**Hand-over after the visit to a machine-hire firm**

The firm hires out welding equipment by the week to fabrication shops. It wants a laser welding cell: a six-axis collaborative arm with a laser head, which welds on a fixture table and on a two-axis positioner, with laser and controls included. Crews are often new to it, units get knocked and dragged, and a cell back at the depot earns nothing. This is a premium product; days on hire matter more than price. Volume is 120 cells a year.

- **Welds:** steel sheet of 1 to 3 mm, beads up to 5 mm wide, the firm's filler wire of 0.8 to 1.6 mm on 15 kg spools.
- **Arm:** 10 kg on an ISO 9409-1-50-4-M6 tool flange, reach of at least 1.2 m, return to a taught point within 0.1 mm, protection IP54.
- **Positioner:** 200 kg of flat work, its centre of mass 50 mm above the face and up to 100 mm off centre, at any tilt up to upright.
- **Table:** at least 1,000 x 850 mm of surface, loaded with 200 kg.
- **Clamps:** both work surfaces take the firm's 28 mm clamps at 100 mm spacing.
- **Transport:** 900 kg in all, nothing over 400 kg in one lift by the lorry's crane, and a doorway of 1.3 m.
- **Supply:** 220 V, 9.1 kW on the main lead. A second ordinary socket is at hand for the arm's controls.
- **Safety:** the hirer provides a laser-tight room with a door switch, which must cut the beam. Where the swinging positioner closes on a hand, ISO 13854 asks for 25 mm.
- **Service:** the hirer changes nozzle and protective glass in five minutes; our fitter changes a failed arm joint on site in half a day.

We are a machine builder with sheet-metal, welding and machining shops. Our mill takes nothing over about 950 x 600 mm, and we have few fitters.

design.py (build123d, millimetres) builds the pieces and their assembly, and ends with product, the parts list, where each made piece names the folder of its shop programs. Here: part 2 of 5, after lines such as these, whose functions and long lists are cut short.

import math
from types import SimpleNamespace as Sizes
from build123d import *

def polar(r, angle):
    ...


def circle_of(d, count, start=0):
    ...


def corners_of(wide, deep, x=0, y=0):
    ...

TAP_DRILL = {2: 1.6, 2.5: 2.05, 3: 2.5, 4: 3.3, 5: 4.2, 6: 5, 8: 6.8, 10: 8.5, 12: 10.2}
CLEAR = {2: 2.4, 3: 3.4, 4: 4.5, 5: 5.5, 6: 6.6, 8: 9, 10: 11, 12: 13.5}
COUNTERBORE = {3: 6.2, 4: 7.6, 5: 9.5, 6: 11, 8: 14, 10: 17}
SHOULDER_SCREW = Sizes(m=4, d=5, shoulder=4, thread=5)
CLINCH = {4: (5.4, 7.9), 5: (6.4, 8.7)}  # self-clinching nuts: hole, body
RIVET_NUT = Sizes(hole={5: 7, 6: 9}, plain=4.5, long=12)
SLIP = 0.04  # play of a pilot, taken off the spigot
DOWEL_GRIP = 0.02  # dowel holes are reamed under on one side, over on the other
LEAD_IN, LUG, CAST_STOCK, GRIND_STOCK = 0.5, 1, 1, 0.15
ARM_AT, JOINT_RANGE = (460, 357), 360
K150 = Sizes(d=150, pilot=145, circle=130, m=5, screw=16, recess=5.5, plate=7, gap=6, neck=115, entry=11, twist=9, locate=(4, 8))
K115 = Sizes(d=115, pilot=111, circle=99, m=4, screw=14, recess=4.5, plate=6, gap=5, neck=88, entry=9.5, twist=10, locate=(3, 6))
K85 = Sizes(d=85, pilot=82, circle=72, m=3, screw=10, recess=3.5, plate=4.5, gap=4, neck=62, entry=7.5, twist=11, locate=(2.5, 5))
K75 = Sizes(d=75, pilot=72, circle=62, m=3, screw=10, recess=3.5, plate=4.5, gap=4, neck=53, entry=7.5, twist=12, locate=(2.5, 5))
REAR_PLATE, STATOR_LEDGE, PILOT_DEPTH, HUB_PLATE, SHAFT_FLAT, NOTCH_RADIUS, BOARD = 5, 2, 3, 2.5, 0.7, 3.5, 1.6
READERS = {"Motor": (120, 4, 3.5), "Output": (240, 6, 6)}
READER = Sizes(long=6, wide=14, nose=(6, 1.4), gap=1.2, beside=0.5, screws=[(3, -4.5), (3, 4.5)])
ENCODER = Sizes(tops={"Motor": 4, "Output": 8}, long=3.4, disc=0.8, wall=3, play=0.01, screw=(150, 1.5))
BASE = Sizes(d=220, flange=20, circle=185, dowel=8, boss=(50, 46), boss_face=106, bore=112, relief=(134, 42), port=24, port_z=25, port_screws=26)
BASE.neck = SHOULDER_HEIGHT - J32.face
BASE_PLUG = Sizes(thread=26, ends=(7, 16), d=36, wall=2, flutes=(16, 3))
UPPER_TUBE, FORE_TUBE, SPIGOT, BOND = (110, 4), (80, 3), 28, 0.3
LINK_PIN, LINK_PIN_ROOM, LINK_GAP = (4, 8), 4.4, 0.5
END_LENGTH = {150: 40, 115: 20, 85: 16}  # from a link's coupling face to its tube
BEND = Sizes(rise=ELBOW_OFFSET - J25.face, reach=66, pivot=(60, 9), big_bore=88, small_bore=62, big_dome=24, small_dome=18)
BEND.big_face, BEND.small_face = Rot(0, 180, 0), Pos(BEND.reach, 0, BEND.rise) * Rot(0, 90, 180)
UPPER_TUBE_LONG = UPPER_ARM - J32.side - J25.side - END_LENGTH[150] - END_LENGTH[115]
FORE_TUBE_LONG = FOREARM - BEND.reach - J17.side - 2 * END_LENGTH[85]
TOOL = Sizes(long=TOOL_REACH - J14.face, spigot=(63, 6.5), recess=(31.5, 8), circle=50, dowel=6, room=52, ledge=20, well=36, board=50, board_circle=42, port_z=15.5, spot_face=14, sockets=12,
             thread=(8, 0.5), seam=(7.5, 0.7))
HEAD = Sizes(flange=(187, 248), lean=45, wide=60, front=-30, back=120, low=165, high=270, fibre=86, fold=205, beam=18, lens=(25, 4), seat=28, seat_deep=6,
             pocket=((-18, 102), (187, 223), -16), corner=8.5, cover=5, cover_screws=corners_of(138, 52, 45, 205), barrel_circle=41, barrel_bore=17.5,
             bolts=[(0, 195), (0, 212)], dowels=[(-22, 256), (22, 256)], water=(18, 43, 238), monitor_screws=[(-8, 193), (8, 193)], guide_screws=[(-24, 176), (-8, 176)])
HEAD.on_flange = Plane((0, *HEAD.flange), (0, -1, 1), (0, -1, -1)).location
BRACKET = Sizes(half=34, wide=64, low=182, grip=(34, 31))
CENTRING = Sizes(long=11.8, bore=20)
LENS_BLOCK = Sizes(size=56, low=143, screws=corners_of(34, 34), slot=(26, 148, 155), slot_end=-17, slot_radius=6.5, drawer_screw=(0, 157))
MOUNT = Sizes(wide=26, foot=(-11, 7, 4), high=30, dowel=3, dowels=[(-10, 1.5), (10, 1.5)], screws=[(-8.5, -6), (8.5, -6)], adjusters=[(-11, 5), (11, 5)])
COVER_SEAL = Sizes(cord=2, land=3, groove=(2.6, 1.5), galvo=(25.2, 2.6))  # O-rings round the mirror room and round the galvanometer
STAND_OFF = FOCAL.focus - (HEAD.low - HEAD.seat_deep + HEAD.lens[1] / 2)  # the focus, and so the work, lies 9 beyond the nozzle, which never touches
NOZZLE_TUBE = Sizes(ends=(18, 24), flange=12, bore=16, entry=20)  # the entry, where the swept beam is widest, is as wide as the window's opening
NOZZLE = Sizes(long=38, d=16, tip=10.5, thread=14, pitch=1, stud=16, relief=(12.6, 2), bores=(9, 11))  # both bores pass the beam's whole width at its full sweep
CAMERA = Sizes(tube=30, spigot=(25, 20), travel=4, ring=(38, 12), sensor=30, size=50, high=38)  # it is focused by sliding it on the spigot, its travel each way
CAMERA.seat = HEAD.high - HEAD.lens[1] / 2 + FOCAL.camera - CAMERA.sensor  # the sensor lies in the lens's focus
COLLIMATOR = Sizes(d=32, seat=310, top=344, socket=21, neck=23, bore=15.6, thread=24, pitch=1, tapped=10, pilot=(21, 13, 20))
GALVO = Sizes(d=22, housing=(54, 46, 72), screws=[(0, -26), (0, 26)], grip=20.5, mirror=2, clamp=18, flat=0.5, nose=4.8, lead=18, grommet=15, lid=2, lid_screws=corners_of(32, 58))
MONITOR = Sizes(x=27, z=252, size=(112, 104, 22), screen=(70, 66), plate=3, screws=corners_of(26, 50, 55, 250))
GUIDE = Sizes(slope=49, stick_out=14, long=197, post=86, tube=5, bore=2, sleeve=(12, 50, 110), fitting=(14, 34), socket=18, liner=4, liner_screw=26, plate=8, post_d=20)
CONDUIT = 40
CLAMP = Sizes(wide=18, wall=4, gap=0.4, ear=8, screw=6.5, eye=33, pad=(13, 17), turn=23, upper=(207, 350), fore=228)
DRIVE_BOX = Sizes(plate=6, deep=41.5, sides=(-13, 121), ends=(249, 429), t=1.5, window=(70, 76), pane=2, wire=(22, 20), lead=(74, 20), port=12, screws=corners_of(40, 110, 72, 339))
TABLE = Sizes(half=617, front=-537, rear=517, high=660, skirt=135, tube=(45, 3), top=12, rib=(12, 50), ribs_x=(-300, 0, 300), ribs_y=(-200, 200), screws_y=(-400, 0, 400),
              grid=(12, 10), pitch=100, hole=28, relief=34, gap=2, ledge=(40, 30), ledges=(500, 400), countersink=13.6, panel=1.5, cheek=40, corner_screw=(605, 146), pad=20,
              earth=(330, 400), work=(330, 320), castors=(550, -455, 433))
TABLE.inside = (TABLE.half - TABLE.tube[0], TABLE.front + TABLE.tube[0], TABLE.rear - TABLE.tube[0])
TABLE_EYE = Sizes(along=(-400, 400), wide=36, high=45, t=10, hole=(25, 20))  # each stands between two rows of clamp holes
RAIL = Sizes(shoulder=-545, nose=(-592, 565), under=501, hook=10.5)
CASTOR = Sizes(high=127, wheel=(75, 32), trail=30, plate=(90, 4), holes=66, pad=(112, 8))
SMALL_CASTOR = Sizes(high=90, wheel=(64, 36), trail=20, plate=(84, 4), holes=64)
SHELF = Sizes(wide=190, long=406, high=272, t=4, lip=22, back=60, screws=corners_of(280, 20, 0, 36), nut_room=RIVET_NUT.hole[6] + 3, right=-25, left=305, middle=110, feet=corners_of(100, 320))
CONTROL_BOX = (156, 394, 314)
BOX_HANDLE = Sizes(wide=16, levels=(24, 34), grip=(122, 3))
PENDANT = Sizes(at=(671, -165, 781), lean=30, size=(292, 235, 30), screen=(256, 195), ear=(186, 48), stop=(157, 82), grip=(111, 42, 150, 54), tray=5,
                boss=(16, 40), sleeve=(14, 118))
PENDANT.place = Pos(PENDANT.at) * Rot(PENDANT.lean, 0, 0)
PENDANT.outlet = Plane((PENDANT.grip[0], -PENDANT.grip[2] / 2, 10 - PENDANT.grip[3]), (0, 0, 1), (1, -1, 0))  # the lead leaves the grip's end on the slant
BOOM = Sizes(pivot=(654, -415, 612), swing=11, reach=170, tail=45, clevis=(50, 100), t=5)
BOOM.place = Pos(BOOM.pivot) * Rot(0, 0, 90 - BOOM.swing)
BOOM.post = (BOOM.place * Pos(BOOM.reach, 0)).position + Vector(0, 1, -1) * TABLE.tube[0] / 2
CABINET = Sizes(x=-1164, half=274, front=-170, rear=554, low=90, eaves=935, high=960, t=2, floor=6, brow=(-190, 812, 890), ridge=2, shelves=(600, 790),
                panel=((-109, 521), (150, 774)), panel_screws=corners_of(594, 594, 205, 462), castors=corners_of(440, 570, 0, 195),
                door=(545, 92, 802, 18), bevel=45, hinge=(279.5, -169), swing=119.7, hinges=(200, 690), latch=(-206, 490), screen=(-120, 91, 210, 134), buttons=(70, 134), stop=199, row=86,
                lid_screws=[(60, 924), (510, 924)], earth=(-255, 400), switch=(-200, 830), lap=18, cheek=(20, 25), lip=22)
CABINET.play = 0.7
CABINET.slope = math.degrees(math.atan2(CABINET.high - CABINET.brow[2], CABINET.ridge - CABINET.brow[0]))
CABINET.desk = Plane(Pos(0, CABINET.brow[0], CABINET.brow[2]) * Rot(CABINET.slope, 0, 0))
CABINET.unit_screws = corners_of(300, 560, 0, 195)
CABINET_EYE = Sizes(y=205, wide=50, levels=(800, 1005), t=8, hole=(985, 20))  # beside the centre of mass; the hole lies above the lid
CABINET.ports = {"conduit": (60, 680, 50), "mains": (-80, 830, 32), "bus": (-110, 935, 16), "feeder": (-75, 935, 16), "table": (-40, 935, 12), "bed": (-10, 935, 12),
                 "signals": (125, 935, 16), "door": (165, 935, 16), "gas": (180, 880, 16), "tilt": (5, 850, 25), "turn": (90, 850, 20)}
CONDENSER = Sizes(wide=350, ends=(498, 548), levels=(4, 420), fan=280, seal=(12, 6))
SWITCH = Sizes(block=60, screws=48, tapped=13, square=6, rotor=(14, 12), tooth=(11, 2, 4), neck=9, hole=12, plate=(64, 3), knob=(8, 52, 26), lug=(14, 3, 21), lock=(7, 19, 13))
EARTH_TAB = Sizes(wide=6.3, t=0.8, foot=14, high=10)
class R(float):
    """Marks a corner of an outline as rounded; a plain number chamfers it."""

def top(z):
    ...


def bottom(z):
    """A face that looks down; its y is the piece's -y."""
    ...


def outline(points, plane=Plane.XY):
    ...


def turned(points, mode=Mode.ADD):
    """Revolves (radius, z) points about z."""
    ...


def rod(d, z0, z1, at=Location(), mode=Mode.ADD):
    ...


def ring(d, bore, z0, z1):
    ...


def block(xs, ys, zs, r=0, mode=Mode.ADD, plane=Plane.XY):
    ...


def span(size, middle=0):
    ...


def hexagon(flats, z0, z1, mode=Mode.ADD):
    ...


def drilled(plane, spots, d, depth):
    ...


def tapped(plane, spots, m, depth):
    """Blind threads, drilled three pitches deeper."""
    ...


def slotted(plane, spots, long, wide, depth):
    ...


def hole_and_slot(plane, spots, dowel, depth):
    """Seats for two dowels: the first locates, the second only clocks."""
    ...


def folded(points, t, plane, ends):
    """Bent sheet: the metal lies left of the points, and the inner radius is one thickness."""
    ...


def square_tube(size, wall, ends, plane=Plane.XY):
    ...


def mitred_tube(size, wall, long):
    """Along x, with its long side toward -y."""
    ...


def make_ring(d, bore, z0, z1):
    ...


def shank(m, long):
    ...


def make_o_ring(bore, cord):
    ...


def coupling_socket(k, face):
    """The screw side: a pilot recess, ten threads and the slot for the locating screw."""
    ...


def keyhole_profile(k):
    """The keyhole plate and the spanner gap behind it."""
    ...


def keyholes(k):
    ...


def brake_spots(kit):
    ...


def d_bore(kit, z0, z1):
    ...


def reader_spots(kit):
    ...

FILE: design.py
def make_brake(kit):
    d, long = kit.brake
    with BuildPart() as part:
        ring(d, kit.end + 2, 0, long)
        drilled(bottom(0), [(0, 0)], kit.brake_circle - 2 * kit.m, long / 2 - 1)
        drilled(top(long), brake_spots(kit), CLEAR[kit.m], long)
        drilled(top(long), reader_spots(kit), 2, 5.5)
    return part.part


def make_brake_disc(kit):
    with BuildPart() as part:
        rod(kit.brake_circle - 2 * kit.m - 1, 0.5, kit.brake[1] / 2 - 1.2)
        d_bore(kit, 0, kit.brake[1])
    return part.part


def encoder_clamp(kit, which):
    """The hubs face each other, so that the discs lie far apart."""
    (angle, inset), high = ENCODER.screw, ENCODER.tops[which]
    z = high - inset if which == "Motor" else high - ENCODER.long + inset
    return Plane(Rot(0, 0, angle) * Pos(0, 0, z) * Plane.YZ.offset(kit.encoder_seats[which] / 2 + ENCODER.wall).location)


def encoder(kit, which):
    seat, high = kit.encoder_seats[which], ENCODER.tops[which]
    disc = high - (ENCODER.long if which == "Motor" else ENCODER.disc)
    with BuildPart() as part:
        ring(seat + 2 * ENCODER.wall, seat, high - ENCODER.long, high)
        ring(kit.discs[which], seat, disc, disc + ENCODER.disc)
        drilled(encoder_clamp(kit, which), [(0, 0)], 2, ENCODER.wall + 1)
    return part.part


def make_motor_encoder(kit):
    return encoder(kit, "Motor")


def make_output_encoder(kit):
    return encoder(kit, "Output")


def read_head(which):
    (_, high, reach), (wide, thick) = READERS[which], READER.nose
    with BuildPart() as part:
        block((0, READER.long), span(READER.wide), (0, high), 1)
        block((-reach, 0), span(wide), (high - thick, high))
        drilled(top(high), READER.screws, CLEAR[2], high)
    return part.part


def make_motor_read_head():
    return read_head("Motor")


def make_output_read_head():
    return read_head("Output")


# ================================================================ arm: base, links and tool end
def base_bolts():
    return circle_of(BASE.circle, 4, 45)


def base_dowels():
    return circle_of(BASE.circle, 2, 90)


def base_port():
    return Plane((BASE.boss_face, 0, BASE.port_z), (0, 1, 0), (1, 0, 0))


def make_base(blank=False):
    """As a blank it is only turned and given its coupling socket, with a full collar where the connector's boss will stand."""
    neck, rim, (relief, deep) = K150.d / 2, BASE.neck + K150.recess, BASE.relief
    step = BASE.boss[1] if blank else BASE.flange
    with BuildPart() as part:
        turned([(relief / 2, 0, 1), (BASE.d / 2, 0, 1), (BASE.d / 2, step), (neck, step), (neck, rim), (BASE.bore / 2, rim), (BASE.bore / 2, deep), (relief / 2, deep)])
        coupling_socket(K150, Pos(0, 0, BASE.neck))
        if not blank:
            with BuildSketch(top(BASE.flange)) as boss:
                Circle(neck)
                Rectangle(BASE.boss_face, BASE.boss[0], align=(Align.MIN, Align.CENTER))
                fillet([v for v in boss.vertices() if 0 < v.X < neck], 11)
                Circle(neck - 3, mode=Mode.SUBTRACT)
            extrude(amount=BASE.boss[1] - BASE.flange)
            split(bisect_by=base_port(), keep=Keep.BOTTOM)
            drilled(top(BASE.flange), base_bolts(), CLEAR[10], BASE.flange)
            hole_and_slot(top(BASE.flange), base_dowels(), BASE.dowel, BASE.flange)
            drilled(base_port(), [(0, 0)], BASE.port, 45)
            tapped(base_port(), corners_of(BASE.port_screws, BASE.port_screws), 3, 7)
    return part.part


def make_base_plug():
    """The fluted locking ring of the arm lead's plug."""
    p, (start, end), (count, flute) = BASE_PLUG, BASE_PLUG.ends, BASE_PLUG.flutes
    with BuildPart() as part:
        turned([(p.thread / 2, start), (p.d / 2, start), (p.d / 2, end + p.wall, 1), (0, end + p.wall), (0, end), (p.thread / 2, end)])
        drilled(bottom(start), circle_of(p.d + 1, count), flute, end - start)
    return part.part


def make_base_socket():
    with BuildPart() as part:
        block(span(34), span(34), (0, 3), 4)
        rod(BASE.port - 0.5, -14, 0)
        rod(BASE_PLUG.thread, 3, BASE_PLUG.ends[1])
        drilled(top(3), corners_of(BASE.port_screws, BASE.port_screws), CLEAR[3], 3)
    return part.part


def pin_faces(tube, z):
    return [Plane((way * tube[0] / 2, 0, z), (0, way, 0), (way, 0, 0)) for way in (-1, 1)]


def link_end(k, tube):
    """A keyhole plate that flares into a link tube, and is bonded and pinned in it."""
    r, spigot, end, collar = tube[0] / 2, tube[0] / 2 - tube[1] - BOND / 2, END_LENGTH[k.d], k.plate + k.gap
    bore = min(k.neck / 2 - 5, spigot - 3)
    flare = [(k.d / 2, collar + 6, R(2)), (r, collar + 6, R(17))] if k.d - tube[0] > 20 else [(k.d / 2, collar + 3), (r, end - 1)]
    relief = [(spigot - 3, end + SPIGOT), (spigot - 3, collar + 7), (bore, collar + 7)] if bore < spigot - 3 else [(bore, end + SPIGOT)]
    with BuildPart() as part:
        turned([(bore, 0, LEAD_IN), *keyhole_profile(k), (k.d / 2, collar), *flare, (r, end), (spigot, end), (spigot, end + SPIGOT, 1), *relief])
        keyholes(k)
        for face in pin_faces(tube, end + SPIGOT / 2):
            drilled(face, [(0, 0)], LINK_PIN_ROOM, r)
    return part.part


def make_shoulder_end():
    return link_end(K150, UPPER_TUBE)


def make_elbow_end():
    return link_end(K115, UPPER_TUBE)


def make_forearm_end():
    return link_end(K85, FORE_TUBE)


def link_tube(tube, long):
    with BuildPart() as part:
        ring(tube[0], tube[0] - 2 * tube[1], LINK_GAP, long - LINK_GAP)
        for face in pin_faces(tube, SPIGOT / 2) + pin_faces(tube, long - SPIGOT / 2):
            drilled(face, [(0, 0)], LINK_PIN[0] - DOWEL_GRIP, tube[0] / 2)
    return part.part


def make_upper_tube():
    return link_tube(UPPER_TUBE, UPPER_TUBE_LONG)


def make_forearm_tube():
    return link_tube(FORE_TUBE, FORE_TUBE_LONG)


def bend_room(face, d, deep):
    """A bore with a round end, cored from one of the bend's faces."""
    with BuildPart() as part:
        revolve(outline([(0, 30), (d / 2, 30), (d / 2, -deep - d / 2, R(d / 2 - 2)), (0, -deep - d / 2)], Plane(face * Plane.XZ.location)), Axis.Z.located(face))
    return part.part


def bend_rooms():
    return bend_room(BEND.big_face, BEND.big_bore, BEND.big_dome), bend_room(BEND.small_face, BEND.small_bore, BEND.reach - BEND.small_dome)


def make_forearm_bend(stock=0):
    px, pz = BEND.pivot
    rooms = bend_rooms()
    with BuildPart() as part:
        for angle in range(0, 91, 18):
            share = (1 - math.cos(math.radians(2 * angle))) / 2
            with BuildSketch(Plane(Pos(px, 0, pz) * Rot(0, angle, 0) * Pos(-px - (BEND.rise - pz - px) * share, 0, 0))):
                Circle((K115.d + (K85.d - K115.d) * share) / 2)
        loft()
        ends = part.faces().filter_by(GeomType.PLANE).sort_by(Axis.Z)
        extrude(ends[0], pz + K115.recess + stock, dir=(0, 0, -1))
        extrude(ends[1], BEND.reach - px + K85.recess + stock, dir=(1, 0, 0))
        for room in rooms:
            add(room, mode=Mode.SUBTRACT)
        for k, face in ((K115, BEND.big_face), (K85, BEND.small_face)):
            if stock:
                rod(k.pilot - 2 * stock, stock, k.recess + stock, face, Mode.SUBTRACT)
            else:
                coupling_socket(k, face)
    return part.part


def tool_port():
    return Plane((K75.d / 2 - 1, 0, TOOL.port_z), (0, 1, 0), (1, 0, 0))


def tool_bolts():
    return circle_of(TOOL.circle, 4, 45)


def tool_board_spots():
    return circle_of(TOOL.board_circle, 3, 60)


def make_tool_end():
    r, (spigot, high), (recess, deep), face = K75.d / 2, TOOL.spigot, TOOL.recess, TOOL.long
    (near, far), root = span(TOOL.seam[1], TOOL.seam[0]), r - TOOL.seam[1]
    seam = [(r, near), (root, near), (root, far), (r, far)]
    with BuildPart() as part:
        turned([(TOOL.room / 2, -K75.recess), (r, -K75.recess), *seam, (r, face - high, R(2)), (spigot / 2, face - high), (spigot / 2, face, 1), (recess / 2, face, LEAD_IN),
                (recess / 2, face - deep), (0, face - deep), (0, TOOL.ledge + 4), (TOOL.well / 2, TOOL.ledge + 4), (TOOL.well / 2, TOOL.ledge), (TOOL.room / 2, TOOL.ledge)])
        coupling_socket(K75, Rot(180, 0, 0))
        tapped(top(face), tool_bolts(), 6, 7.5)
        drilled(top(face), [(TOOL.circle / 2, 0)], TOOL.dowel + DOWEL_GRIP, 6)
        tapped(bottom(TOOL.ledge), tool_board_spots(), 3, 5.5)
        drilled(tool_port().offset(2), [(0, 0)], TOOL.spot_face, 2)
        drilled(tool_port(), [(0, 0)], TOOL.thread[0], 14)
    return part.part


def make_tool_board():
    with BuildPart() as part:
        rod(TOOL.board, 0, BOARD)
        drilled(top(BOARD), tool_board_spots(), 3.2, BOARD)
    return part.part


def make_tool_socket():
    """IEC 61076-2-104, under its knurled cap."""
    r = TOOL.thread[0] / 2
    with BuildPart() as part:
        turned([(0, -9), (r, -9), (r, 0), (5, 0), (5, 3), (6, 3), (6, 12, 0.8), (0, 12)])
        drilled(top(12), circle_of(12.2, 24), 0.9, 9)
    return part.part


# ================================================================ welding head
def head_back():
    return Plane((0, HEAD.back, 0), (-1, 0, 0), (0, 1, 0))


def head_front(out=0):
    return Plane.XZ.offset(out - HEAD.front)


def head_side(out=0):
    return Plane.YZ.offset(HEAD.wide / 2 + out)


def bracket_outline():
    (y, z), (run, rise) = HEAD.flange, polar(BRACKET.half, HEAD.lean)
    return [(HEAD.back, BRACKET.low), (y + run - (z - rise - BRACKET.low), BRACKET.low, R(6)), (y + run, z - rise), (y - run, z + rise), (HEAD.back, z + rise)]


def make_head_bracket():
    flange, seat = Plane(HEAD.on_flange), Plane.XZ.offset(-HEAD.back)
    with BuildPart() as part:
        extrude(outline(bracket_outline(), Plane.YZ), BRACKET.wide / 2, both=True)
        drilled(flange.offset(100), tool_bolts(), CLEAR[6], 100)
        drilled(flange.offset(100), tool_bolts(), COUNTERBORE[6], 100 - BRACKET.grip[0])
        drilled(flange.offset(4), [(0, 0)], TOOL.recess[0], 4)
        drilled(flange.offset(7), [(TOOL.circle / 2, 0)], TOOL.dowel - DOWEL_GRIP, 7)
        drilled(seat, HEAD.bolts, CLEAR[6], 100)
        drilled(seat.offset(-BRACKET.grip[1]), HEAD.bolts, COUNTERBORE[6], 100)
        drilled(seat, HEAD.dowels, TOOL.dowel - DOWEL_GRIP, 7)
    return part.part


def make_centring_ring():
    r = (TOOL.recess[0] - SLIP) / 2
    with BuildPart() as part:
        turned([(CENTRING.bore / 2, 0), (r, 0, LEAD_IN), (r, CENTRING.long, LEAD_IN), (CENTRING.bore / 2, CENTRING.long)])
    return part.part


def barrel_spots(y=0):
    return [(a, y + b) for a, b in circle_of(HEAD.barrel_circle, 4, 45)]


def water_spots():
    return [(way * HEAD.water[0], HEAD.water[1]) for way in (-1, 1)]


def mirror_plane():
    """The fixed mirror stands on the pocket's floor; it turns the beam down and lets the camera look through."""
    return Plane(Plane.YZ.offset(HEAD.pocket[2]).location * Pos(0, HEAD.fold) * Rot(0, 0, 45) * Pos(0, GALVO.mirror / 2))


def round_the_room(out):
    """The mirror room's outline, so much larger on every side."""
    (y0, y1), (z0, z1), _ = HEAD.pocket
    return outline([(y, z, R(HEAD.corner + out)) for y, z in ((y0 - out, z0 - out), (y1 + out, z0 - out), (y1 + out, z1 + out), (y0 - out, z1 + out))])


def make_cover_seal():
    """An O-ring, as it lies in its groove."""
    path = round_the_room(COVER_SEAL.land).wire()
    with BuildPart() as part:
        with BuildSketch(Plane(path @ 0, z_dir=path % 0)):
            Circle(COVER_SEAL.cord / 2)
        sweep(path=path)
    return part.part


def make_head_body():
    ys, zs, floor = HEAD.pocket
    columns, half, (inner, outer) = [(0, 0), (0, HEAD.fibre)], HEAD.wide / 2, map(round_the_room, span(COVER_SEAL.groove[0], COVER_SEAL.land))
    with BuildPart() as part:
        block(span(HEAD.wide), (HEAD.front, HEAD.back), (HEAD.low, HEAD.high))
        block(ys, zs, (floor, half), HEAD.corner, Mode.SUBTRACT, Plane.YZ)
        with BuildSketch(head_side()):
            add(outer)
            add(inner, mode=Mode.SUBTRACT)
        extrude(amount=-COVER_SEAL.groove[1], mode=Mode.SUBTRACT)
        drilled(mirror_plane(), MOUNT.dowels, MOUNT.dowel - DOWEL_GRIP, 5)
        tapped(mirror_plane(), MOUNT.screws, 3, 7.5)
        drilled(top(HEAD.high), columns, HEAD.beam, HEAD.high - HEAD.fold)
        drilled(top(HEAD.high), columns, HEAD.seat, HEAD.seat_deep)
        drilled(bottom(HEAD.low), [(0, 0)], HEAD.beam, HEAD.fold - HEAD.low)
        tapped(top(HEAD.high), barrel_spots() + barrel_spots(HEAD.fibre), 3, 7.5)
        tapped(bottom(HEAD.low), LENS_BLOCK.screws, 4, 9.5)
        tapped(head_side(), HEAD.cover_screws, 3, 7.5)
        tapped(head_back(), HEAD.bolts, 6, 11)
        drilled(head_back(), HEAD.dowels, TOOL.dowel + DOWEL_GRIP, 7)
        tapped(head_front(), HEAD.monitor_screws + HEAD.guide_screws, 4, 8.5)
        drilled(top(HEAD.high), water_spots(), TAP_DRILL[6], HEAD.high - HEAD.water[2] + 4)  # cooling water
        drilled(top(HEAD.high), water_spots(), 6, 8)
        drilled(Plane.YZ.offset(HEAD.water[0]), [HEAD.water[1:]], TAP_DRILL[5], half + HEAD.water[0])
        drilled(Plane.YZ.offset(7 - half), [HEAD.water[1:]], 5, 7)
    return part.part


def galvo_spots():
    return [(HEAD.fibre + a, HEAD.fold + b) for a, b in GALVO.screws]


def adjuster_spots():
    return [tuple(mirror_plane().from_local_coords(p))[1:] for p in MOUNT.adjusters]


def make_head_cover():
    with BuildPart() as part:
        block((HEAD.front, HEAD.back), (HEAD.low, HEAD.high), (0, HEAD.cover), 2)
        drilled(top(HEAD.cover), HEAD.cover_screws, CLEAR[3], HEAD.cover)
        drilled(top(HEAD.cover), [(HEAD.fibre, HEAD.fold)], GALVO.d, HEAD.cover)
        drilled(top(HEAD.cover), [(HEAD.fibre, HEAD.fold)], *COVER_SEAL.galvo)
        drilled(top(HEAD.cover), galvo_spots() + adjuster_spots(), 4, HEAD.cover)
    return part.part


def galvo_clamp():
    return Plane((GALVO.housing[1] / 2, 0, GALVO.clamp), (0, 1, 0), (1, 0, 0))


def make_galvo_housing():
    long, wide, high = GALVO.housing
    with BuildPart() as part:
        block(span(wide), span(high), (0, long), 5)
        drilled(bottom(0), [(0, 0)], GALVO.d, long - 12)
        drilled(top(long), [(0, 0)], GALVO.lead, 12)
        drilled(top(long), GALVO.screws, CLEAR[4], long)
        drilled(top(long), GALVO.screws, COUNTERBORE[4], long - GALVO.grip)
        drilled(galvo_clamp(), [(0, 0)], 4, wide / 2)
        tapped(top(long), GALVO.lid_screws, 3, 7.5)
    return part.part


def make_galvo_lid():
    _, wide, high = GALVO.housing
    with BuildPart() as part:
        block(span(wide), span(high), (0, GALVO.lid), 5)
        drilled(top(GALVO.lid), [(0, 0)], GALVO.grommet, GALVO.lid)
        drilled(top(GALVO.lid), GALVO.lid_screws, CLEAR[3], GALVO.lid)
    return part.part


def make_galvanometer():
    """Its nose is the pilot in the cover, and the set screw clocks it by its flat."""
    r, long = (GALVO.d - SLIP) / 2, GALVO.housing[0] - 12
    with BuildPart() as part:
        turned([(0, -GALVO.nose), (r, -GALVO.nose, 0.8), (r, long), (0, long)])
        block((GALVO.d / 2 - GALVO.flat, r + 1), span(GALVO.d), span(10, GALVO.clamp), mode=Mode.SUBTRACT)
        drilled(bottom(-GALVO.nose), [(0, 0)], 4.06, 20 + GALVO.nose)
    return part.part


def make_galvanometer_mirror():
    middle = -HEAD.wide / 2 - HEAD.cover
    with BuildPart() as part:
        rod(4, middle + 9, 19.95)
        block(span(21), span(GALVO.mirror), span(20, middle))
    return part.part


def make_fixed_mirror():
    with BuildPart() as part:
        block(span(MOUNT.wide), (0, 3), (MOUNT.foot[2], MOUNT.high))
    return part.part


def make_mirror_mount():
    """The camera looks through between its two posts; its flexures are left out"""
    front, back, thick = MOUNT.foot
    with BuildPart() as part:
        block(span(MOUNT.wide), (front, back), (0, thick), 1)
        for u, v in MOUNT.adjusters:
            block(span(4, u), span(4, v), (thick, MOUNT.high))
            rod(3.5, MOUNT.high, MOUNT.high + 6, Pos(u, v))
        drilled(top(thick), MOUNT.screws, CLEAR[3], thick)
        hole_and_slot(top(3.5), MOUNT.dowels, MOUNT.dowel, 3.5)
    return part.part


def barrel(d, end):
    """A flanged tube on the head's top, with a lens seat in its spigot; end is its upper profile."""
    seat, lens = (HEAD.seat - SLIP) / 2, HEAD.lens[0] / 2 + 0.05
    turned([(lens, -5), (seat, -5, 0.3), (seat, 0), (25, 0), (25, 4, LEAD_IN), (d / 2, 4), *end, (HEAD.barrel_bore / 2, 0), (lens, 0)])
    drilled(top(4), barrel_spots(), CLEAR[3], 4)


def make_collimator_barrel():
    """A fine thread draws the QBH receiver down on the top face, and a pilot under it centres the fibre on the lens."""
    c, (pilot, start, end) = COLLIMATOR, COLLIMATOR.pilot
    long, thread, core = c.seat - HEAD.high, c.thread / 2, (c.thread - c.pitch) / 2
    with BuildPart() as part:
        barrel(c.d, [(c.d / 2, long, 0.3), (thread, long), (thread, long - c.tapped), (core, long - c.tapped), (core, long - start), (pilot / 2, long - start, LEAD_IN),
                     (pilot / 2, long - end), (HEAD.barrel_bore / 2, long - end)])
    return part.part


def make_camera_tube():
    """The camera slides on its upper spigot, and a set screw locks it in focus."""
    long, r, bore = CAMERA.seat - CAMERA.ring[1] - CAMERA.travel - HEAD.high, CAMERA.tube / 2, HEAD.barrel_bore / 2
    spigot, end = (CAMERA.spigot[0] - SLIP) / 2, long + CAMERA.spigot[1]
    with BuildPart() as part:
        barrel(CAMERA.tube, [(r, long), (spigot, long), (spigot, end, LEAD_IN), (bore, end)])
    return part.part


def make_lens():
    with BuildPart() as part:
        rod(HEAD.lens[0], -HEAD.lens[1], 0)
    return part.part


make_collimating_lens = make_focus_lens = make_camera_lens = make_lens


def make_lens_ring():
    """O-ring 20 x 2.5; squeezed to 2, it holds a lens on its shoulder and keeps dust from the mirrors"""
    return make_o_ring(20, 2.5)


def make_fibre_socket():
    """QBH receiver, with the spanner flats and the lock screw of its bayonet sleeve."""
    c, pilot, nose = COLLIMATOR, (COLLIMATOR.pilot[0] - SLIP) / 2, 1 - COLLIMATOR.pilot[2]
    sleeve, start = c.top - c.seat, 2 - c.tapped
    with BuildPart() as part:
        turned([(c.bore / 2, nose), (pilot, nose, LEAD_IN), (pilot, start), (c.thread / 2, start, LEAD_IN), (c.thread / 2, 0), (c.d / 2, 0, 0.3), (c.d / 2, sleeve, 2), (c.neck / 2, sleeve),
                (c.neck / 2, sleeve + c.socket, 1), (c.bore / 2, sleeve + c.socket)])
        for x in span(c.d):
            block(span(2, x), span(c.d), (4, sleeve), mode=Mode.SUBTRACT)
        drilled(Plane.YZ.rotated((0, 0, -40)).offset(c.d / 2), [(0, sleeve - 6)], 5, 2)
    return part.part


def camera_clamp():
    return Plane((0, CAMERA.ring[0] / 2, -CAMERA.ring[1] / 2), (-1, 0, 0), (0, 1, 0))


def make_camera():
    d, long = CAMERA.ring
    with BuildPart() as part:
        block(span(CAMERA.size), span(CAMERA.size), (0, CAMERA.high), 4)
        rod(d, -long, 0)
        drilled(bottom(-long), [(0, 0)], CAMERA.spigot[0], long + CAMERA.sensor)
        drilled(camera_clamp(), [(0, 0)], 4, d / 2)
    return part.part


def make_camera_back():
    with BuildPart() as part:
        block(span(CAMERA.size - 4), span(CAMERA.size - 4), (0, 3), 3)
        rod(9, 3, 18)
    return part.part

def lens_block_side(way):
    return Plane((way * LENS_BLOCK.size / 2, 0, 0), (0, way, 0), (way, 0, 0))


def make_lens_block():
    size, (wide, z0, z1) = LENS_BLOCK.size, LENS_BLOCK.slot
    with BuildPart() as part:
        block(span(size), span(size), (LENS_BLOCK.low, HEAD.low), 4)
        drilled(top(HEAD.low), [(0, 0)], HEAD.beam, HEAD.low - LENS_BLOCK.low)
        drilled(top(HEAD.low), [(0, 0)], HEAD.lens[0] + 0.1, HEAD.seat_deep)
        drilled(top(HEAD.low), LENS_BLOCK.screws, CLEAR[4], HEAD.low - LENS_BLOCK.low)
        block((LENS_BLOCK.slot_end, size), span(wide), (LENS_BLOCK.low, LENS_BLOCK.low + z1 - z0), LENS_BLOCK.slot_radius, Mode.SUBTRACT)
        tapped(lens_block_side(1), [LENS_BLOCK.drawer_screw], 4, 7.5)
    return part.part


def make_window_drawer():
    """Cartridge with the protective window."""
    size, (wide, z0, z1), low = LENS_BLOCK.size, LENS_BLOCK.slot, LENS_BLOCK.low
    with BuildPart() as part:
        block((LENS_BLOCK.slot_end + 0.5, size / 2 + 8), span(wide - 0.3), (low + 0.1, low + z1 - z0 - 0.1), 7)
        block((size / 2, size / 2 + 10), span(40), (low, HEAD.low - 1), 2)
        drilled(top(HEAD.low), [(0, 0)], HEAD.beam, 30)
        drilled(top(HEAD.low), [(0, 0)], 20.1, HEAD.low - low - 3)
        drilled(lens_block_side(1).offset(10), [LENS_BLOCK.drawer_screw], CLEAR[4], 10)
    return part.part


def make_window():
    with BuildPart() as part:
        rod(20, 0, 2)
    return part.part


def gas_port():
    return Plane((-LENS_BLOCK.size / 2 + 1, 0, LENS_BLOCK.low - 6), (0, -1, 0), (-1, 0, 0))


def make_nozzle_tube():
    low, high, r, bore, (tip, root) = NOZZLE.long, LENS_BLOCK.low, LENS_BLOCK.size / 2, NOZZLE_TUBE.bore / 2, NOZZLE_TUBE.ends
    thread, core, end, under = NOZZLE.thread / 2, (NOZZLE.thread - NOZZLE.pitch) / 2, low + NOZZLE.stud + 2, high - NOZZLE_TUBE.flange
    with BuildPart() as part:
        turned([(thread, low), (tip / 2, low, LEAD_IN), (root / 2, under), (r, under, 1), (r, high), (bore, high), (bore, end + 9), (core, end + 9), (core, end), (thread, end)])
        drilled(top(high), [(0, 0)], HEAD.beam, NOZZLE_TUBE.entry)
        drilled(top(high), LENS_BLOCK.screws, CLEAR[4], NOZZLE_TUBE.flange)
        split(bisect_by=gas_port(), keep=Keep.BOTTOM)
        drilled(gas_port(), [(0, 0)], TAP_DRILL[6], r - 1)  # shielding gas
        drilled(gas_port(), [(0, 0)], 6, 8)
    return part.part


def make_nozzle():
    long, r, end = NOZZLE.long, NOZZLE.d / 2, NOZZLE.long + NOZZLE.stud
    mouth, bore, neck, thread = (d / 2 for d in (*NOZZLE.bores, NOZZLE.relief[0], NOZZLE.thread))
    start = long + NOZZLE.relief[1]
    with BuildPart() as part:
        turned([(mouth, 0), (NOZZLE.tip / 2, 0), (r, 16), (r, long), (neck, long), (neck, start), (thread, start), (thread, end, 0.7), (bore, end), (bore, 14), (mouth, 14)])
    return part.part


def make_hose_fitting():
    with BuildPart() as part:
        shank(6, 5)
        hexagon(10, 0, 5)
        rod(10, 5, 16)
        drilled(top(16), [(0, 0)], 3, 21)
    return part.part


def make_monitor_plate():
    with BuildPart() as part:
        block((-16, 76), (187, 284), (0, MONITOR.plate), 4)
        drilled(top(MONITOR.plate), HEAD.monitor_screws + MONITOR.screws, CLEAR[4], MONITOR.plate)
    return part.part


def make_monitor():
    wide, high, deep = MONITOR.size
    with BuildPart() as part:
        block(span(wide, MONITOR.x), span(high, MONITOR.z), (0, deep), 3)
        block(span(MONITOR.screen[0], MONITOR.x + 4), span(MONITOR.screen[1], MONITOR.z + 3), (deep - 2, deep), mode=Mode.SUBTRACT)
        drilled(top(8), MONITOR.screws, 4, 8)
    return part.part


def make_pane(wide, high, thick):
    with BuildPart() as part:
        block(span(wide), span(high), (0, thick))
    return part.part


def make_monitor_screen():
    return make_pane(*MONITOR.screen, 1.5)


def guide_place():
    """z runs up the wire guide from its tip."""
    return Pos(0, 0, -STAND_OFF) * Rot(0, GUIDE.slope - 90, 0) * Pos(0, 0, GUIDE.stick_out)


def guide_pivot():
    at = (guide_place() * Pos(0, 0, GUIDE.post)).position
    return at.X, at.Z


def make_guide_bracket():
    x, z = guide_pivot()
    with BuildPart() as part:
        extrude(outline([(0, 168, R(2)), (0, 184, R(2)), (-32, 184), (-32, 198, R(2)), (x - 16, 198, R(2)), (x - 16, 164, R(2)), (x - 2, 164), (x - 2, z + 22), (x - 10, z + 10), (x - 10, z - 10, R(8)),
                         (x + 16, z - 10, R(8)), (x + 16, 168, R(4))]), GUIDE.plate)
        drilled(top(GUIDE.plate), HEAD.guide_screws, CLEAR[4], GUIDE.plate)
        drilled(top(GUIDE.plate), [(x, z)], CLEAR[5], GUIDE.plate)
    return part.part


def make_guide_post(blank=False):
    """z points back from the guide's axis; it swivels on its screw."""
    with BuildPart() as part:
        turned([(0, HEAD.front), (GUIDE.post_d / 2, HEAD.front, LEAD_IN), (GUIDE.post_d / 2, 12, 1), (0, 12)])
        if not blank:
            drilled(Plane.YZ.offset(GUIDE.post_d), [(0, 0)], GUIDE.sleeve[0], 2 * GUIDE.post_d)
            drilled(top(12), [(0, 0)], 4, 12)
            tapped(bottom(HEAD.front), [(0, 0)], 5, 10)
    return part.part


def make_guide_sleeve():
    d, z0, z1 = GUIDE.sleeve
    with BuildPart() as part:
        turned([(GUIDE.tube / 2 + 0.05, z0), ((d - SLIP) / 2, z0, 2), ((d - SLIP) / 2, z1, 2), (GUIDE.tube / 2 + 0.05, z1)])
    return part.part


def make_guide_tube():
    return make_ring(GUIDE.tube, GUIDE.bore, 0, GUIDE.long)


def liner_clamp():
    return Plane.YZ.offset(GUIDE.fitting[0] / 2).shift_origin((GUIDE.fitting[0] / 2, 0, GUIDE.liner_screw))


def make_liner_fitting():
    (d, long), tube, liner = GUIDE.fitting, GUIDE.tube / 2 + 0.05, GUIDE.liner / 2 + 0.05
    with BuildPart() as part:
        turned([(tube, 0), (d / 2, 0, 3), (d / 2, long, 1), (liner, long), (liner, GUIDE.socket), (tube, GUIDE.socket)])
        drilled(liner_clamp(), [(0, 0)], 3, d / 2)
    return part.part


# ================================================================ dress of the arm
def clamp_half(tube, eye, pad):
    """Half of a link clamp, above y = 0: toward -x an eye that grips the conduit, toward +x a pad for the wire drive."""
    r, wide = tube / 2, CLAMP.wide
    screws = [(way * (r + CLAMP.screw), 0) for way in (-1, 1)]
    with BuildPart() as part:
        with BuildSketch() as shape:
            Circle(r + CLAMP.wall)
            Rectangle(2 * (r + CLAMP.pad[0]), 2 * CLAMP.ear + 4)
            if pad:
                Rectangle(r + CLAMP.pad[0], 2 * CLAMP.pad[1] + 14, align=(Align.MIN, Align.CENTER))
            with Locations((-r - CLAMP.eye, 0)):
                if eye:
                    Circle(CONDUIT / 2 + CLAMP.wall)
            fillet([v for v in shape.vertices() if abs(abs(v.X) - r - CLAMP.pad[0]) > 0.01 and abs(v.Y) > 1], 4.5)
            Circle(r, mode=Mode.SUBTRACT)
            with Locations((-r - CLAMP.eye, 0)):
                if eye:
                    Circle(CONDUIT / 2, mode=Mode.SUBTRACT)
            split(bisect_by=Plane.XZ.offset(-CLAMP.gap), keep=Keep.BOTTOM)
        extrude(amount=wide / 2, both=True)
        drilled(Plane.XZ, [(x, -wide / 4) for x, _ in screws], CLEAR[3], r)
        drilled(Plane.XZ.offset(-CLAMP.ear), [(x, -wide / 4) for x, _ in screws], COUNTERBORE[3], r)
        tapped(Plane.XZ, [(x, wide / 4) for x, _ in screws], 3, CLAMP.ear + 3)
        if pad:
            tapped(Plane.YZ.offset(r + CLAMP.pad[0]), [(CLAMP.pad[1], wide / 4)], 4, 8)
    return part.part


def make_pad_clamp():
    return clamp_half(UPPER_TUBE[0], eye=False, pad=True)


def make_eye_clamp():
    return clamp_half(UPPER_TUBE[0], eye=True, pad=True)


def make_forearm_clamp():
    return clamp_half(FORE_TUBE[0], eye=True, pad=False)


def drive_plate_spots():
    return [(way * CLAMP.pad[1], z + way * CLAMP.wide / 4) for z in CLAMP.upper for way in (-1, 1)]


def make_drive_plate():
    (_, y1), (z0, z1), t = DRIVE_BOX.sides, DRIVE_BOX.ends, DRIVE_BOX.plate
    low, half = CLAMP.upper[0] - 12, CLAMP.pad[1] + 7
    with BuildPart() as part:
        extrude(outline([(-half, low, R(3)), (half, low, R(3)), (half, z0, R(6)), (y1, z0, R(3)), (y1, z1, R(3)), (-half, z1, R(3))]), t)
        drilled(top(t), drive_plate_spots(), CLEAR[4], t)
        drilled(top(t), DRIVE_BOX.screws, 4, t)
        drilled(top(t), lid_spots(), 3, t)
    return part.part


def lid_spots():
    (y0, y1), (z0, z1) = DRIVE_BOX.sides, DRIVE_BOX.ends
    return corners_of(y1 - y0 - 20, z1 - z0 - 20, (y0 + y1) / 2, (z0 + z1) / 2)


def tray(xs, ys, deep, t):
    """Sheet with four sides folded up; its underside lies at z = 0."""
    for (a, b), (c, d), plane, way in ((xs, ys, Plane.XZ, -1), (ys, xs, Plane.YZ, 1)):
        folded([(a, deep), (a, 0), (b, 0), (b, deep)], t, plane, sorted((way * (c + 2 * t), way * (d - 2 * t))))


def make_drive_box():
    with BuildPart() as part:
        tray(DRIVE_BOX.sides, DRIVE_BOX.ends, DRIVE_BOX.deep, DRIVE_BOX.t)
        drilled(top(DRIVE_BOX.t), DRIVE_BOX.screws, CLEAR[4], DRIVE_BOX.t)
        drilled(top(DRIVE_BOX.t), drive_plate_spots()[-1:], 10, DRIVE_BOX.t)
        drilled(top(DRIVE_BOX.t), lid_spots(), CLEAR[3], DRIVE_BOX.t)
        drilled(Plane.XZ, [DRIVE_BOX.wire], DRIVE_BOX.port + 0.3, DRIVE_BOX.ends[1])
        drilled(Plane.XZ, [DRIVE_BOX.lead], DRIVE_BOX.port + 0.3, box_middle()[1])
    return part.part


def box_middle():
    return sum(DRIVE_BOX.sides) / 2, sum(DRIVE_BOX.ends) / 2


def make_drive_lid():
    (x, y), (wide, high), t = box_middle(), DRIVE_BOX.window, DRIVE_BOX.t
    with BuildPart() as part:
        block(DRIVE_BOX.sides, DRIVE_BOX.ends, (0, t), 3)
        block(span(wide, x), span(high, y), (0, t), 3, Mode.SUBTRACT)
        drilled(top(t), lid_spots(), CLEAR[3], t)
    return part.part


def make_drive_window():
    return make_pane(DRIVE_BOX.window[0] + 16, DRIVE_BOX.window[1] + 16, DRIVE_BOX.pane)


def make_wire_drive():
    """Stepper with 5:1 gearing and two driven rolls"""
    x, z = DRIVE_BOX.wire[0], DRIVE_BOX.wire[1] - DRIVE_BOX.t
    with BuildPart() as part:
        block((42, 102), (274, 404), (0, 5), 4)
        block((-8, 102), (292, 338), (0, 11), 4)
        block((56, 98), (300, 384), (0, 34), 4)
        for way in (-1, 1):
            rod(28, 11, z + 5, Pos(x + way * 14.7, 315))
        drilled(top(5), DRIVE_BOX.screws, CLEAR[4], 5)
    return part.part


# ================================================================ fixture table
def make_long_rail():
    size, wall = TABLE.tube
    x, z = TABLE.corner_screw
    with BuildPart() as part:
        mitred_tube(size, wall, 2 * TABLE.half)
        drilled(Plane.XZ.offset(size / 2), [(way * x, z - TABLE.skirt - size / 2) for way in (-1, 1)], RIVET_NUT.hole[5], wall)
    return part.part


def make_side_rail():
    with BuildPart() as part:
        mitred_tube(*TABLE.tube, TABLE.rear - TABLE.front)
    return part.part


def make_leg():
    with BuildPart() as part:
        square_tube(*TABLE.tube, (TABLE.skirt + TABLE.tube[0], TABLE.high - TABLE.tube[0]))
        drilled(Plane.XZ.offset(TABLE.tube[0] / 2), [(0, TABLE.high / 2)], 5.5, TABLE.tube[1])  # vent
    return part.part


def make_shelf_post():
    with BuildPart() as part:
        add(make_leg())
        drilled(Plane.YZ.offset(TABLE.tube[0] / 2), [(0, SHELF.high + z) for _, z in SHELF.screws[:2]], RIVET_NUT.hole[6], TABLE.tube[1])
    return part.part


def make_long_rib():
    thick, high = TABLE.rib
    with BuildPart() as part:
        block(span(2 * TABLE.inside[0]), (-high, 0), span(thick))
        for x in TABLE.ribs_x:
            block(span(thick + 0.2, x), (-high / 2, 0), span(thick), mode=Mode.SUBTRACT)
    return part.part


def make_cross_rib():
    thick, high = TABLE.rib
    with BuildPart() as part:
        block(TABLE.inside[1:], (-high, 0), span(thick))
        for y in TABLE.ribs_y:
            block(span(thick + 0.2, y), (-high, -high / 2), span(thick), mode=Mode.SUBTRACT)
        tapped(Plane.ZX, [(0, y) for y in TABLE.screws_y], 6, 10)
    return part.part


def arm_place():
    """The base's connector points to the rear."""
    return Pos(*ARM_AT) * Rot(0, 0, 90)


def make_arm_pad():
    edge, r = TABLE.rib[0] / 2, TABLE.relief / 2
    xs, ys = (TABLE.ribs_x[-1] + edge, TABLE.inside[0]), (TABLE.ribs_y[-1] + edge, TABLE.inside[2])
    room = lambda at, end: (at - r, at + r if end - at > 2 * r else end + 2 * r)
    with BuildPart() as part:
        block(xs, ys, (0, TABLE.pad), 10)
        for x, y in fixture_spots():
            if x > xs[0] and y > ys[0]:  # room for a clamp's bolt
                block(room(x, xs[1]), room(y, ys[1]), (0, TABLE.pad), r - 2, Mode.SUBTRACT)
        drilled(Plane(arm_place()).offset(TABLE.pad), base_bolts(), 10, TABLE.pad)
        drilled(top(TABLE.pad), [TABLE.earth, TABLE.work], 6, TABLE.pad)
    return part.part


def make_ledge():
    """Carries a corner of the top on the frame"""
    wide, long = TABLE.ledge
    with BuildPart() as part:
        block((0, long), span(wide), (-TABLE.rib[0], 0))
    return part.part


def make_table_eye():
    """Stands across a side rail, over both of its webs"""
    half, high, (z, d) = TABLE_EYE.wide / 2, TABLE_EYE.high, TABLE_EYE.hole
    with BuildPart() as part:
        extrude(outline([(-half, 0), (half, 0), (half, high, R(15)), (-half, high, R(15))], Plane.XZ), TABLE_EYE.t / 2, both=True)
        drilled(Plane.XZ.offset(TABLE_EYE.t / 2), [(0, z)], d, TABLE_EYE.t)
    return part.part


def grid_spots(columns, rows):
    return [((i - (columns - 1) / 2) * TABLE.pitch, (k - (rows - 1) / 2) * TABLE.pitch) for i in range(columns) for k in range(rows)]


def fixture_spots():
    return [p for p in grid_spots(*TABLE.grid) if math.dist(p, ARM_AT) > (BASE.d + TABLE.hole) / 2]


def top_screw_spots():
    return [(x, y) for x in TABLE.ribs_x for y in TABLE.screws_y]


def make_table_top():
    """Bare, with holes for 28 mm clamps and short bolts. The plate is beyond the mill's travel, so they are drilled and not bored"""
    half, front, rear = TABLE.inside[0] - TABLE.gap, front_profile()[0][0] + TABLE.gap, TABLE.inside[2] - TABLE.gap
    with BuildPart() as part:
        with BuildSketch():
            add(outline([(-half, front), (half, front), (half, rear), (-half, rear)]))
            with Locations(*fixture_spots()):
                Circle(TABLE.hole / 2, mode=Mode.SUBTRACT)
        extrude(amount=TABLE.top)
        drilled(Plane(arm_place()).offset(TABLE.top), base_bolts(), CLEAR[10], TABLE.top)
        drilled(Plane(arm_place()).offset(TABLE.top), base_dowels(), BASE.dowel - DOWEL_GRIP, TABLE.top)
        with Locations(*[(x, y, TABLE.top) for x, y in top_screw_spots()]):
            CounterSinkHole(CLEAR[6] / 2, TABLE.countersink / 2, counter_sink_angle=90)
    return part.part


def front_profile():
    skin, crest = TABLE.front - TABLE.panel, TABLE.high + TABLE.panel
    return [(TABLE.inside[1] + TABLE.panel + 0.2, crest), (RAIL.shoulder, crest), RAIL.nose, (skin, RAIL.under), (skin, TABLE.skirt)]


def make_front_panel():
    """One sheet with the sloped rail; it hooks over the frame."""
    points = front_profile()
    with BuildPart() as part:
        folded([(points[0][0], TABLE.high - RAIL.hook), *points], TABLE.panel, Plane.YZ, span(2 * TABLE.half + 0.6))
        for way in (-1, 1):  # the hook ends at the side rails
            block(span(2 * TABLE.tube[0] + 2, way * TABLE.half), (TABLE.inside[1] - 3, 0), span(50, TABLE.high), mode=Mode.SUBTRACT)
        drilled(Plane.XZ.offset(TABLE.panel - TABLE.front), [(way * TABLE.corner_screw[0], TABLE.corner_screw[1]) for way in (-1, 1)], CLEAR[5], TABLE.panel)
    return part.part


def make_front_cheek():
    (_, crest), shoulder, nose, under, foot = front_profile()
    back = TABLE.front + TABLE.cheek
    with BuildPart() as part:
        extrude(outline([(back, crest), (*shoulder, R(3)), (*nose, R(3)), (*under, R(1.5)), foot, (back, TABLE.skirt)]), TABLE.panel)
    return part.part


def side_panel_spots(shelf):
    return [(shelf + y, SHELF.high + z) for y, z in SHELF.screws]


def side_panel(shelf):
    with BuildPart() as part:
        block((TABLE.front + TABLE.cheek + 0.5, TABLE.rear), (TABLE.skirt, TABLE.high), (0, TABLE.panel), 1)
        drilled(top(TABLE.panel), side_panel_spots(shelf), SHELF.nut_room, TABLE.panel)
    return part.part


def make_right_panel():
    """The pendant's clevis passes through it, to be welded to the rail."""
    _, y, z = BOOM.pivot
    with BuildPart() as part:
        add(side_panel(SHELF.right))
        block(span(BOOM.clevis[1] + 1, y), span(TABLE.tube[0] + 2 * BOOM.t + 1, z), (0, TABLE.panel), 0.5, Mode.SUBTRACT)
    return part.part


def make_left_panel():
    return side_panel(SHELF.left)


def rear_panel_spots():
    x, z = TABLE.corner_screw
    return [(way * x, z + up) for way in (-1, 1) for up in (0, TABLE.high - TABLE.skirt - TABLE.tube[0])]


def make_rear_panel():
    with BuildPart() as part:
        block(span(2 * TABLE.half), (TABLE.skirt, TABLE.high), (0, TABLE.panel), 1)
        drilled(top(TABLE.panel), rear_panel_spots(), CLEAR[5], TABLE.panel)
    return part.part


def make_castor_pad():
    size, t = CASTOR.pad
    with BuildPart() as part:
        block(span(size), span(size), (0, t), 5)
        drilled(top(t), corners_of(CASTOR.holes, CASTOR.holes), 6, t)
    return part.part


def castor_fork(c):
    """From the floor up; the wheel trails toward -y."""
    (d, wide), (size, t) = c.wheel, c.plate
    crown = c.high - t - 8
    with BuildPart() as part:
        block(span(size), span(size), (c.high - t, c.high), 6)
        rod(c.holes - 8, crown, c.high - t)
        extrude(outline([(c.holes / 2 - 8, crown), (8 - c.holes / 2, crown), (-c.trail - 14, d / 2 - 10, R(8)), (-c.trail + 12, d / 2 - 10, R(8)), (c.holes / 2 - 8, d)], Plane.YZ), wide / 2 + 5, both=True)
        block(span(wide + 2), span(4 * d), (0, crown - 4), mode=Mode.SUBTRACT)
        rod(10, -wide / 2 - 8, wide / 2 + 8, Pos(0, -c.trail, d / 2) * Rot(0, 90, 0))
        drilled(top(c.high), corners_of(c.holes, c.holes), CLEAR[6], t)
    return part.part


def castor_wheel(c):
    d, wide = c.wheel
    with BuildPart() as part:
        turned([(5, -wide / 2), (d / 2, -wide / 2, R(5)), (d / 2, wide / 2, R(5)), (5, wide / 2)])
    return part.part


def make_castor_fork():
    return castor_fork(CASTOR)


def make_castor_wheel():
    return castor_wheel(CASTOR)


def brake_pedal(c, points):
    root, crown = c.holes / 2 - 8, c.high - c.plate[1] - 8
    extrude(outline([(root + y, crown - z) for y, z in points], Plane.YZ), c.wheel[1] / 2 + 5, both=True)


def make_castor_pedal():
    with BuildPart() as part:
        brake_pedal(CASTOR, [(0, 22), (30, 40), (62, 44), (62, 58), (24, 58), (0, 38)])
    return part.part


def make_castor_lever():
    """Releases the brake."""
    side = CASTOR.wheel[1] / 2 + 5
    with BuildPart() as part:
        extrude(outline([(-12, 58, R(4)), (12, 58, R(4)), (28, 85, R(4)), (-12, 85, R(4))], Plane.YZ.offset(side)), 2, dir=(1, 0, 0))
    return part.part


def make_cabinet_fork():
    with BuildPart() as part:
        add(castor_fork(SMALL_CASTOR))
        brake_pedal(SMALL_CASTOR, [(0, 2), (36, 14), (36, 18), (0, 10)])
    return part.part


def make_cabinet_wheel():
    return castor_wheel(SMALL_CASTOR)


def make_shelf():
    """x runs out from the table's side; the deck's top lies at z = 0."""
    t, half, wide = SHELF.t, SHELF.long / 2, SHELF.wide
    with BuildPart() as part:
        folded([(wide, -SHELF.lip), (wide, 0), (t, 0), (t, SHELF.back)], t, Plane.XZ, span(SHELF.long - 4 * t))
        folded([(half, -SHELF.lip), (half, 0), (-half, 0), (-half, -SHELF.lip)], t, Plane.YZ, (2 * t, wide - 2 * t))
        drilled(Plane.YZ.offset(t), SHELF.screws, CLEAR[6], t)
        drilled(Plane(Pos(SHELF.middle, 0)), SHELF.feet, CLEAR[6], t)
    return part.part


def make_pendant_clevis():
    """Its bolt draws both cheeks tight on the boom."""
    back, half = TABLE.half - BOOM.pivot[0], TABLE.tube[0] / 2 + BOOM.t
    tip = back + BOOM.clevis[0]
    with BuildPart() as part:
        folded([(tip, half), (back, half), (back, -half), (tip, -half)], BOOM.t, Plane.XZ, span(BOOM.clevis[1]))
        drilled(top(half), [(0, 0)], CLEAR[8], 2 * half)
    return part.part


def make_pendant_boom():
    size = TABLE.tube[0]
    with BuildPart() as part:
        square_tube(*TABLE.tube, (-BOOM.tail, BOOM.reach + size), Plane.YZ)
        split(bisect_by=Plane((BOOM.reach, 0, 0), z_dir=(*polar(1, BOOM.swing), 0)), keep=Keep.BOTTOM)
        drilled(top(size / 2), [(0, 0)], CLEAR[8], size)
    return part.part


def pendant_seat():
    """The tray's underside, seen from the foot of its post."""
    return Plane(Pos(-BOOM.post) * PENDANT.place).offset(-PENDANT.size[2] - PENDANT.tray)


def make_pendant_post():
    with BuildPart() as part:
        square_tube(*TABLE.tube, (0, PENDANT.at[2]))
        split(bisect_by=pendant_seat(), keep=Keep.BOTTOM)
    return part.part


def make_pendant_tray():
    """It reaches under the stop button; the pendant's grip hangs in its window, and the lead's sleeve slips out by the slit"""
    t, (x, wide, long, _) = PENDANT.tray, PENDANT.grip
    corners = [(-110, -95), (143, -95), (143, 60), (170, 60), (170, 110), (-110, 110)]
    with BuildPart() as part:
        extrude(outline([(*p, R(10)) for p in corners]), -t)
        block(span(wide + 1, x), (-long / 2, long / 2 + 1), (-t, 0), 15, Mode.SUBTRACT)
        block((0, PENDANT.grip[3]), span(PENDANT.boss[0] + 2), (-12, PENDANT.sleeve[1]), mode=Mode.SUBTRACT, plane=PENDANT.outlet)
    return part.part


def make_pendant():
    (wide, high, thick), (ear, low) = PENDANT.size, PENDANT.ear
    x, y = wide / 2, high / 2
    with BuildPart() as part:
        extrude(outline([(-x, -y, R(18)), (x, -y, R(18)), (x, low - 14, R(16)), (ear, low, R(26)), (ear, y, R(22)), (-x, y, R(18))]), -thick)
        fillet(part.edges().group_by(Axis.Z)[-1] + part.edges().group_by(Axis.Z)[0], 6)
        block(span(PENDANT.grip[1], PENDANT.grip[0]), span(PENDANT.grip[2]), (-PENDANT.grip[3], -thick), 15)
        rod(PENDANT.boss[0], -12, PENDANT.boss[1], PENDANT.outlet.location)
        block(*(span(side + 3) for side in PENDANT.screen), (-2, 0), mode=Mode.SUBTRACT)
    return part.part


def make_pendant_sleeve():
    """The strain relief of its lead."""
    (d, end), start = PENDANT.sleeve, PENDANT.boss[1]
    with BuildPart() as part:
        turned([(0, start), (d / 2, start), (d / 2, end, 1.5), (0, end)])
    return part.part


def make_pendant_screen():
    return make_pane(*PENDANT.screen, 1.5)


def mushroom(d):
    turned([(0, 0), (d / 3, 0), (d / 3, 10), (d / 2, 10), (d / 2, 24, R(7)), (0, 24)])


def make_pendant_stop():
    with BuildPart() as part:
        mushroom(32)
    return part.part


def make_box_stop():
    with BuildPart() as part:
        mushroom(28)
        rod(36, 0, 2)  # collar
    return part.part


def make_control_box():
    """Its front looks toward -y."""
    wide, deep, high = CONTROL_BOX
    front, side = Plane.XZ.offset(deep / 2), Plane.YZ.offset(wide / 2)
    with BuildPart() as part:
        block(span(wide), span(deep), (0, high), 10)
        block(span(128), span(64, 46), (0, 2), 4, plane=front)  # the filter's cover, with its slots and screw heads
        slotted(front.offset(2), [(0, 22 + 8 * k) for k in range(7)], 96, 4, 4)
        for spot in corners_of(112, 48, 0, 46):
            rod(7, 2, 4, front.location * Pos(*spot))
        block(span(deep - 30), (high - 16, high - 14), (-1, 0), mode=Mode.SUBTRACT, plane=side)  # the side cover's seams
        for y in span(deep - 32):
            block(span(2, y), (0, high - 16), (-1, 0), mode=Mode.SUBTRACT, plane=side)
        for y in (-72, 96):  # pendant pegs
            rod(8, 0, 8, side.location * Pos(y, 222))
            rod(16, 8, 11, side.location * Pos(y, 222))
        rod(22, 0, 4, side.location * Pos(124, 160))  # lock
        for z in (263, 296):  # the side cover's hinges
            block(span(10, 178), span(14, z), (0, 3), 1.5, plane=side)
        drilled(top(12), SHELF.feet, 6, 12)
    return part.part


def make_box_handle():
    under, over = BOX_HANDLE.levels
    with BuildPart() as part:
        extrude(outline([(-115, 0), (-85, over, R(20)), (85, over, R(20)), (115, 0), (102, 0), (80, under, R(12)), (-80, under, R(12)), (-102, 0)], Plane.YZ), BOX_HANDLE.wide / 2, both=True)
    return part.part


def make_box_grip():
    (under, over), (long, wall) = BOX_HANDLE.levels, BOX_HANDLE.grip
    with BuildPart() as part:
        block(span(BOX_HANDLE.wide + 2 * wall), (under - wall, over + wall), span(long), 5, plane=Plane.XZ)
        block(span(BOX_HANDLE.wide), (under, over), span(long), mode=Mode.SUBTRACT, plane=Plane.XZ)
    return part.part


def make_green_lamp():
    with BuildPart() as part:
        turned([(0, 0), (8, 0), (8, 4, R(2)), (0, 4)])
    return part.part


make_red_lamp = make_green_lamp


def make_feeder():
    """Wire feeder with its spool stand; both stay below the table's top."""
    with BuildPart() as part:
        block(span(150), (-170, 190), (0, 20), 6)
        block(span(150), (30, 190), (20, 316), 6)
        block((-75, -55), (-120, -70), (20, 210), 4)
        for d, start, end in ((70, -60, -45.2), (50, -46, 56), (70, 55.2, 65)):  # spool hub, with brake disc and cap
            rod(d, start, end, Pos(0, -120, 184) * Rot(0, 90, 0))
        drilled(top(12), SHELF.feet, 6, 12)
    return part.part


def make_spool():
    with BuildPart() as part:
        turned([(25, -50), (148, -50), (148, -45), (130, -45), (130, 45), (148, 45), (148, 50), (25, 50)])
    return part.part


# ================================================================ laser cabinet
def desk_y(z, under=0):
    """Where the console's slope, or a plane under it, reaches that height."""
    slope = math.radians(CABINET.slope)
    return CABINET.brow[0] + (z - CABINET.brow[2] + under / math.cos(slope)) / math.tan(slope)


def make_cabinet_wall():
    c, t = CABINET, CABINET.t
    (y0, y1), (z0, z1) = c.panel
    knee = desk_y(c.eaves, 2 * t)
    with BuildPart() as part:
        extrude(outline([(c.front, c.low), (c.rear, c.low), (c.rear, c.eaves), (knee, c.eaves), (c.front, c.eaves - (knee - c.front) * math.tan(math.radians(c.slope)))]), t)
        block((y0 + 35, y1 - 35), (z0 + 35, z1 - 35), (0, t), 10, Mode.SUBTRACT)
        drilled(top(t), c.panel_screws, CLINCH[5][0], t)
        drilled(top(t), console_screws(), CLINCH[4][0], t)
        drilled(top(t), c.lid_screws, SHOULDER_SCREW.d + 1, t)
        for y, long in ((40, 68), (389, 138)):
            slotted(top(t), [(y, 846 + 11 * k) for k in range(5)], long, 4, t)
    return part.part


def make_service_panel():
    t = TABLE.panel
    with BuildPart() as part:
        block(*CABINET.panel, (0, t), 5)
        drilled(top(t), CABINET.panel_screws + [(-74, 609), (98, 596), (294, 578)], CLEAR[5], t)
        drilled(top(t), [(50 + 16 * i + 8 * (k % 2), 632 + 15.6 * k) for i in range(20) for k in range(6)], 11, t)
        slotted(top(t), [(479, 524 + 12 * k) for k in range(6)], 24, 4, t)
        slotted(top(t), [(5 + 100 * i, 200 + 15 * k) for i in range(5) for k in range(16)], 90, 10, t)  # the chiller's air
    return part.part


def lid_profile(inset=0, play=CABINET.play):
    c = CABINET
    x, rise, slant = c.half - c.t - play, c.high - c.eaves, inset * math.tan(math.pi / 8)
    half = [(x - inset, c.eaves - slant), (x - rise - slant, c.high - inset)]
    return half + [(-a, b) for a, b in half[::-1]]


def make_cabinet_lid():
    c, points = CABINET, lid_profile()
    start, slope = c.ridge + 16, math.dist(*points[:2])
    with BuildPart() as part:
        folded([(points[0][0], c.eaves - c.lap), *points, (-points[0][0], c.eaves - c.lap)], c.t, Plane.XZ, (-c.rear, -start))
        drilled(Plane.YZ.offset(c.half), c.lid_screws, CLINCH[4][0], 2 * c.half)
        for way in (-1, 1):  # the slanted edges run on beside the console
            face = Plane((way * points[0][0], 0, c.eaves), (-way, 0, 1), (way, 0, 1))
            tip = [(2, start), (2, desk_y(c.eaves + 2, 2 * c.t)), (slope - 7, desk_y(c.high - 4, 2 * c.t)), (slope - 7, start)]
            extrude(outline([(a, -way * y) for a, y in tip], face), -c.t)
    return part.part


def make_cabinet_back():
    """The lid rests on its top edge; the slots for the lid's flanges have play on both sides, and the welds end under them."""
    c, crown = CABINET, lid_profile(CABINET.t, 2 * CABINET.play)
    inner, neck, lap = c.half - c.t, crown[0][0], c.eaves - c.lap - 3
    with BuildPart() as part:
        extrude(outline([(-inner, c.low + c.floor), (inner, c.low + c.floor), (inner, lap), (neck, lap), *[(*p, R(c.t)) for p in crown], (-neck, lap), (-inner, lap)]), c.t)
        slotted(top(c.t), [(x, 120 + 15 * k) for x in (-108, 0, 108) for k in range(26)], 100, 10, c.t)
        for x, z, d in c.ports.values():
            drilled(top(c.t), [(x, z)], d + 0.3, c.t)
        drilled(top(c.t), [c.switch], SWITCH.hole, c.t)
        drilled(top(c.t), corners_of(SWITCH.screws, SWITCH.screws, *c.switch), CLEAR[4], c.t)
    return part.part


def make_cabinet_eye():
    """Lies flat on a wall and rises past the lid"""
    e = CABINET_EYE
    with BuildPart() as part:
        block(span(e.wide, e.y), e.levels, (0, e.t), 15)
        drilled(top(e.t), [(e.y, e.hole[0])], e.hole[1], e.t)
    return part.part


def make_condenser_seal():
    """Closed-cell foam, squeezed by a third."""
    wide, (low, high), (rim, t) = CONDENSER.wide, CONDENSER.levels, CONDENSER.seal
    with BuildPart() as part:
        block(span(wide), (low, high), (0, t))
        block(span(wide - 2 * rim), (low + rim, high - rim), (0, t), mode=Mode.SUBTRACT)
    return part.part


def make_earth_tab():
    with BuildPart() as part:
        block((0, EARTH_TAB.foot), span(EARTH_TAB.foot), (0, EARTH_TAB.t))
        block(span(EARTH_TAB.t), span(EARTH_TAB.wide), (0, EARTH_TAB.high))
    return part.part


def switch_screws():
    return corners_of(SWITCH.screws, SWITCH.screws)


def make_main_switch():
    """The switch block, inside the cabinet's back"""
    size, (reach, wide, deep) = SWITCH.block, SWITCH.tooth
    with BuildPart() as part:
        block(span(size), span(size), (-size, 0), 3)
        drilled(top(0), [(0, 0)], *SWITCH.rotor)
        block((-wide, reach + 1), (-reach - 1, 0), (-deep, 0), mode=Mode.SUBTRACT)  # a quarter turn of room for the rotor's tooth
        drilled(top(0), switch_screws(), 4, SWITCH.tapped)
    return part.part


def make_switch_rotor():
    (d, long), (reach, wide, deep) = SWITCH.rotor, SWITCH.tooth
    with BuildPart() as part:
        rod(d - 0.1, -long, 0)
        block((0, reach), (-wide, 0), (-deep, 0))
        block(span(SWITCH.square), span(SWITCH.square), (-long, 0), mode=Mode.SUBTRACT)
    return part.part
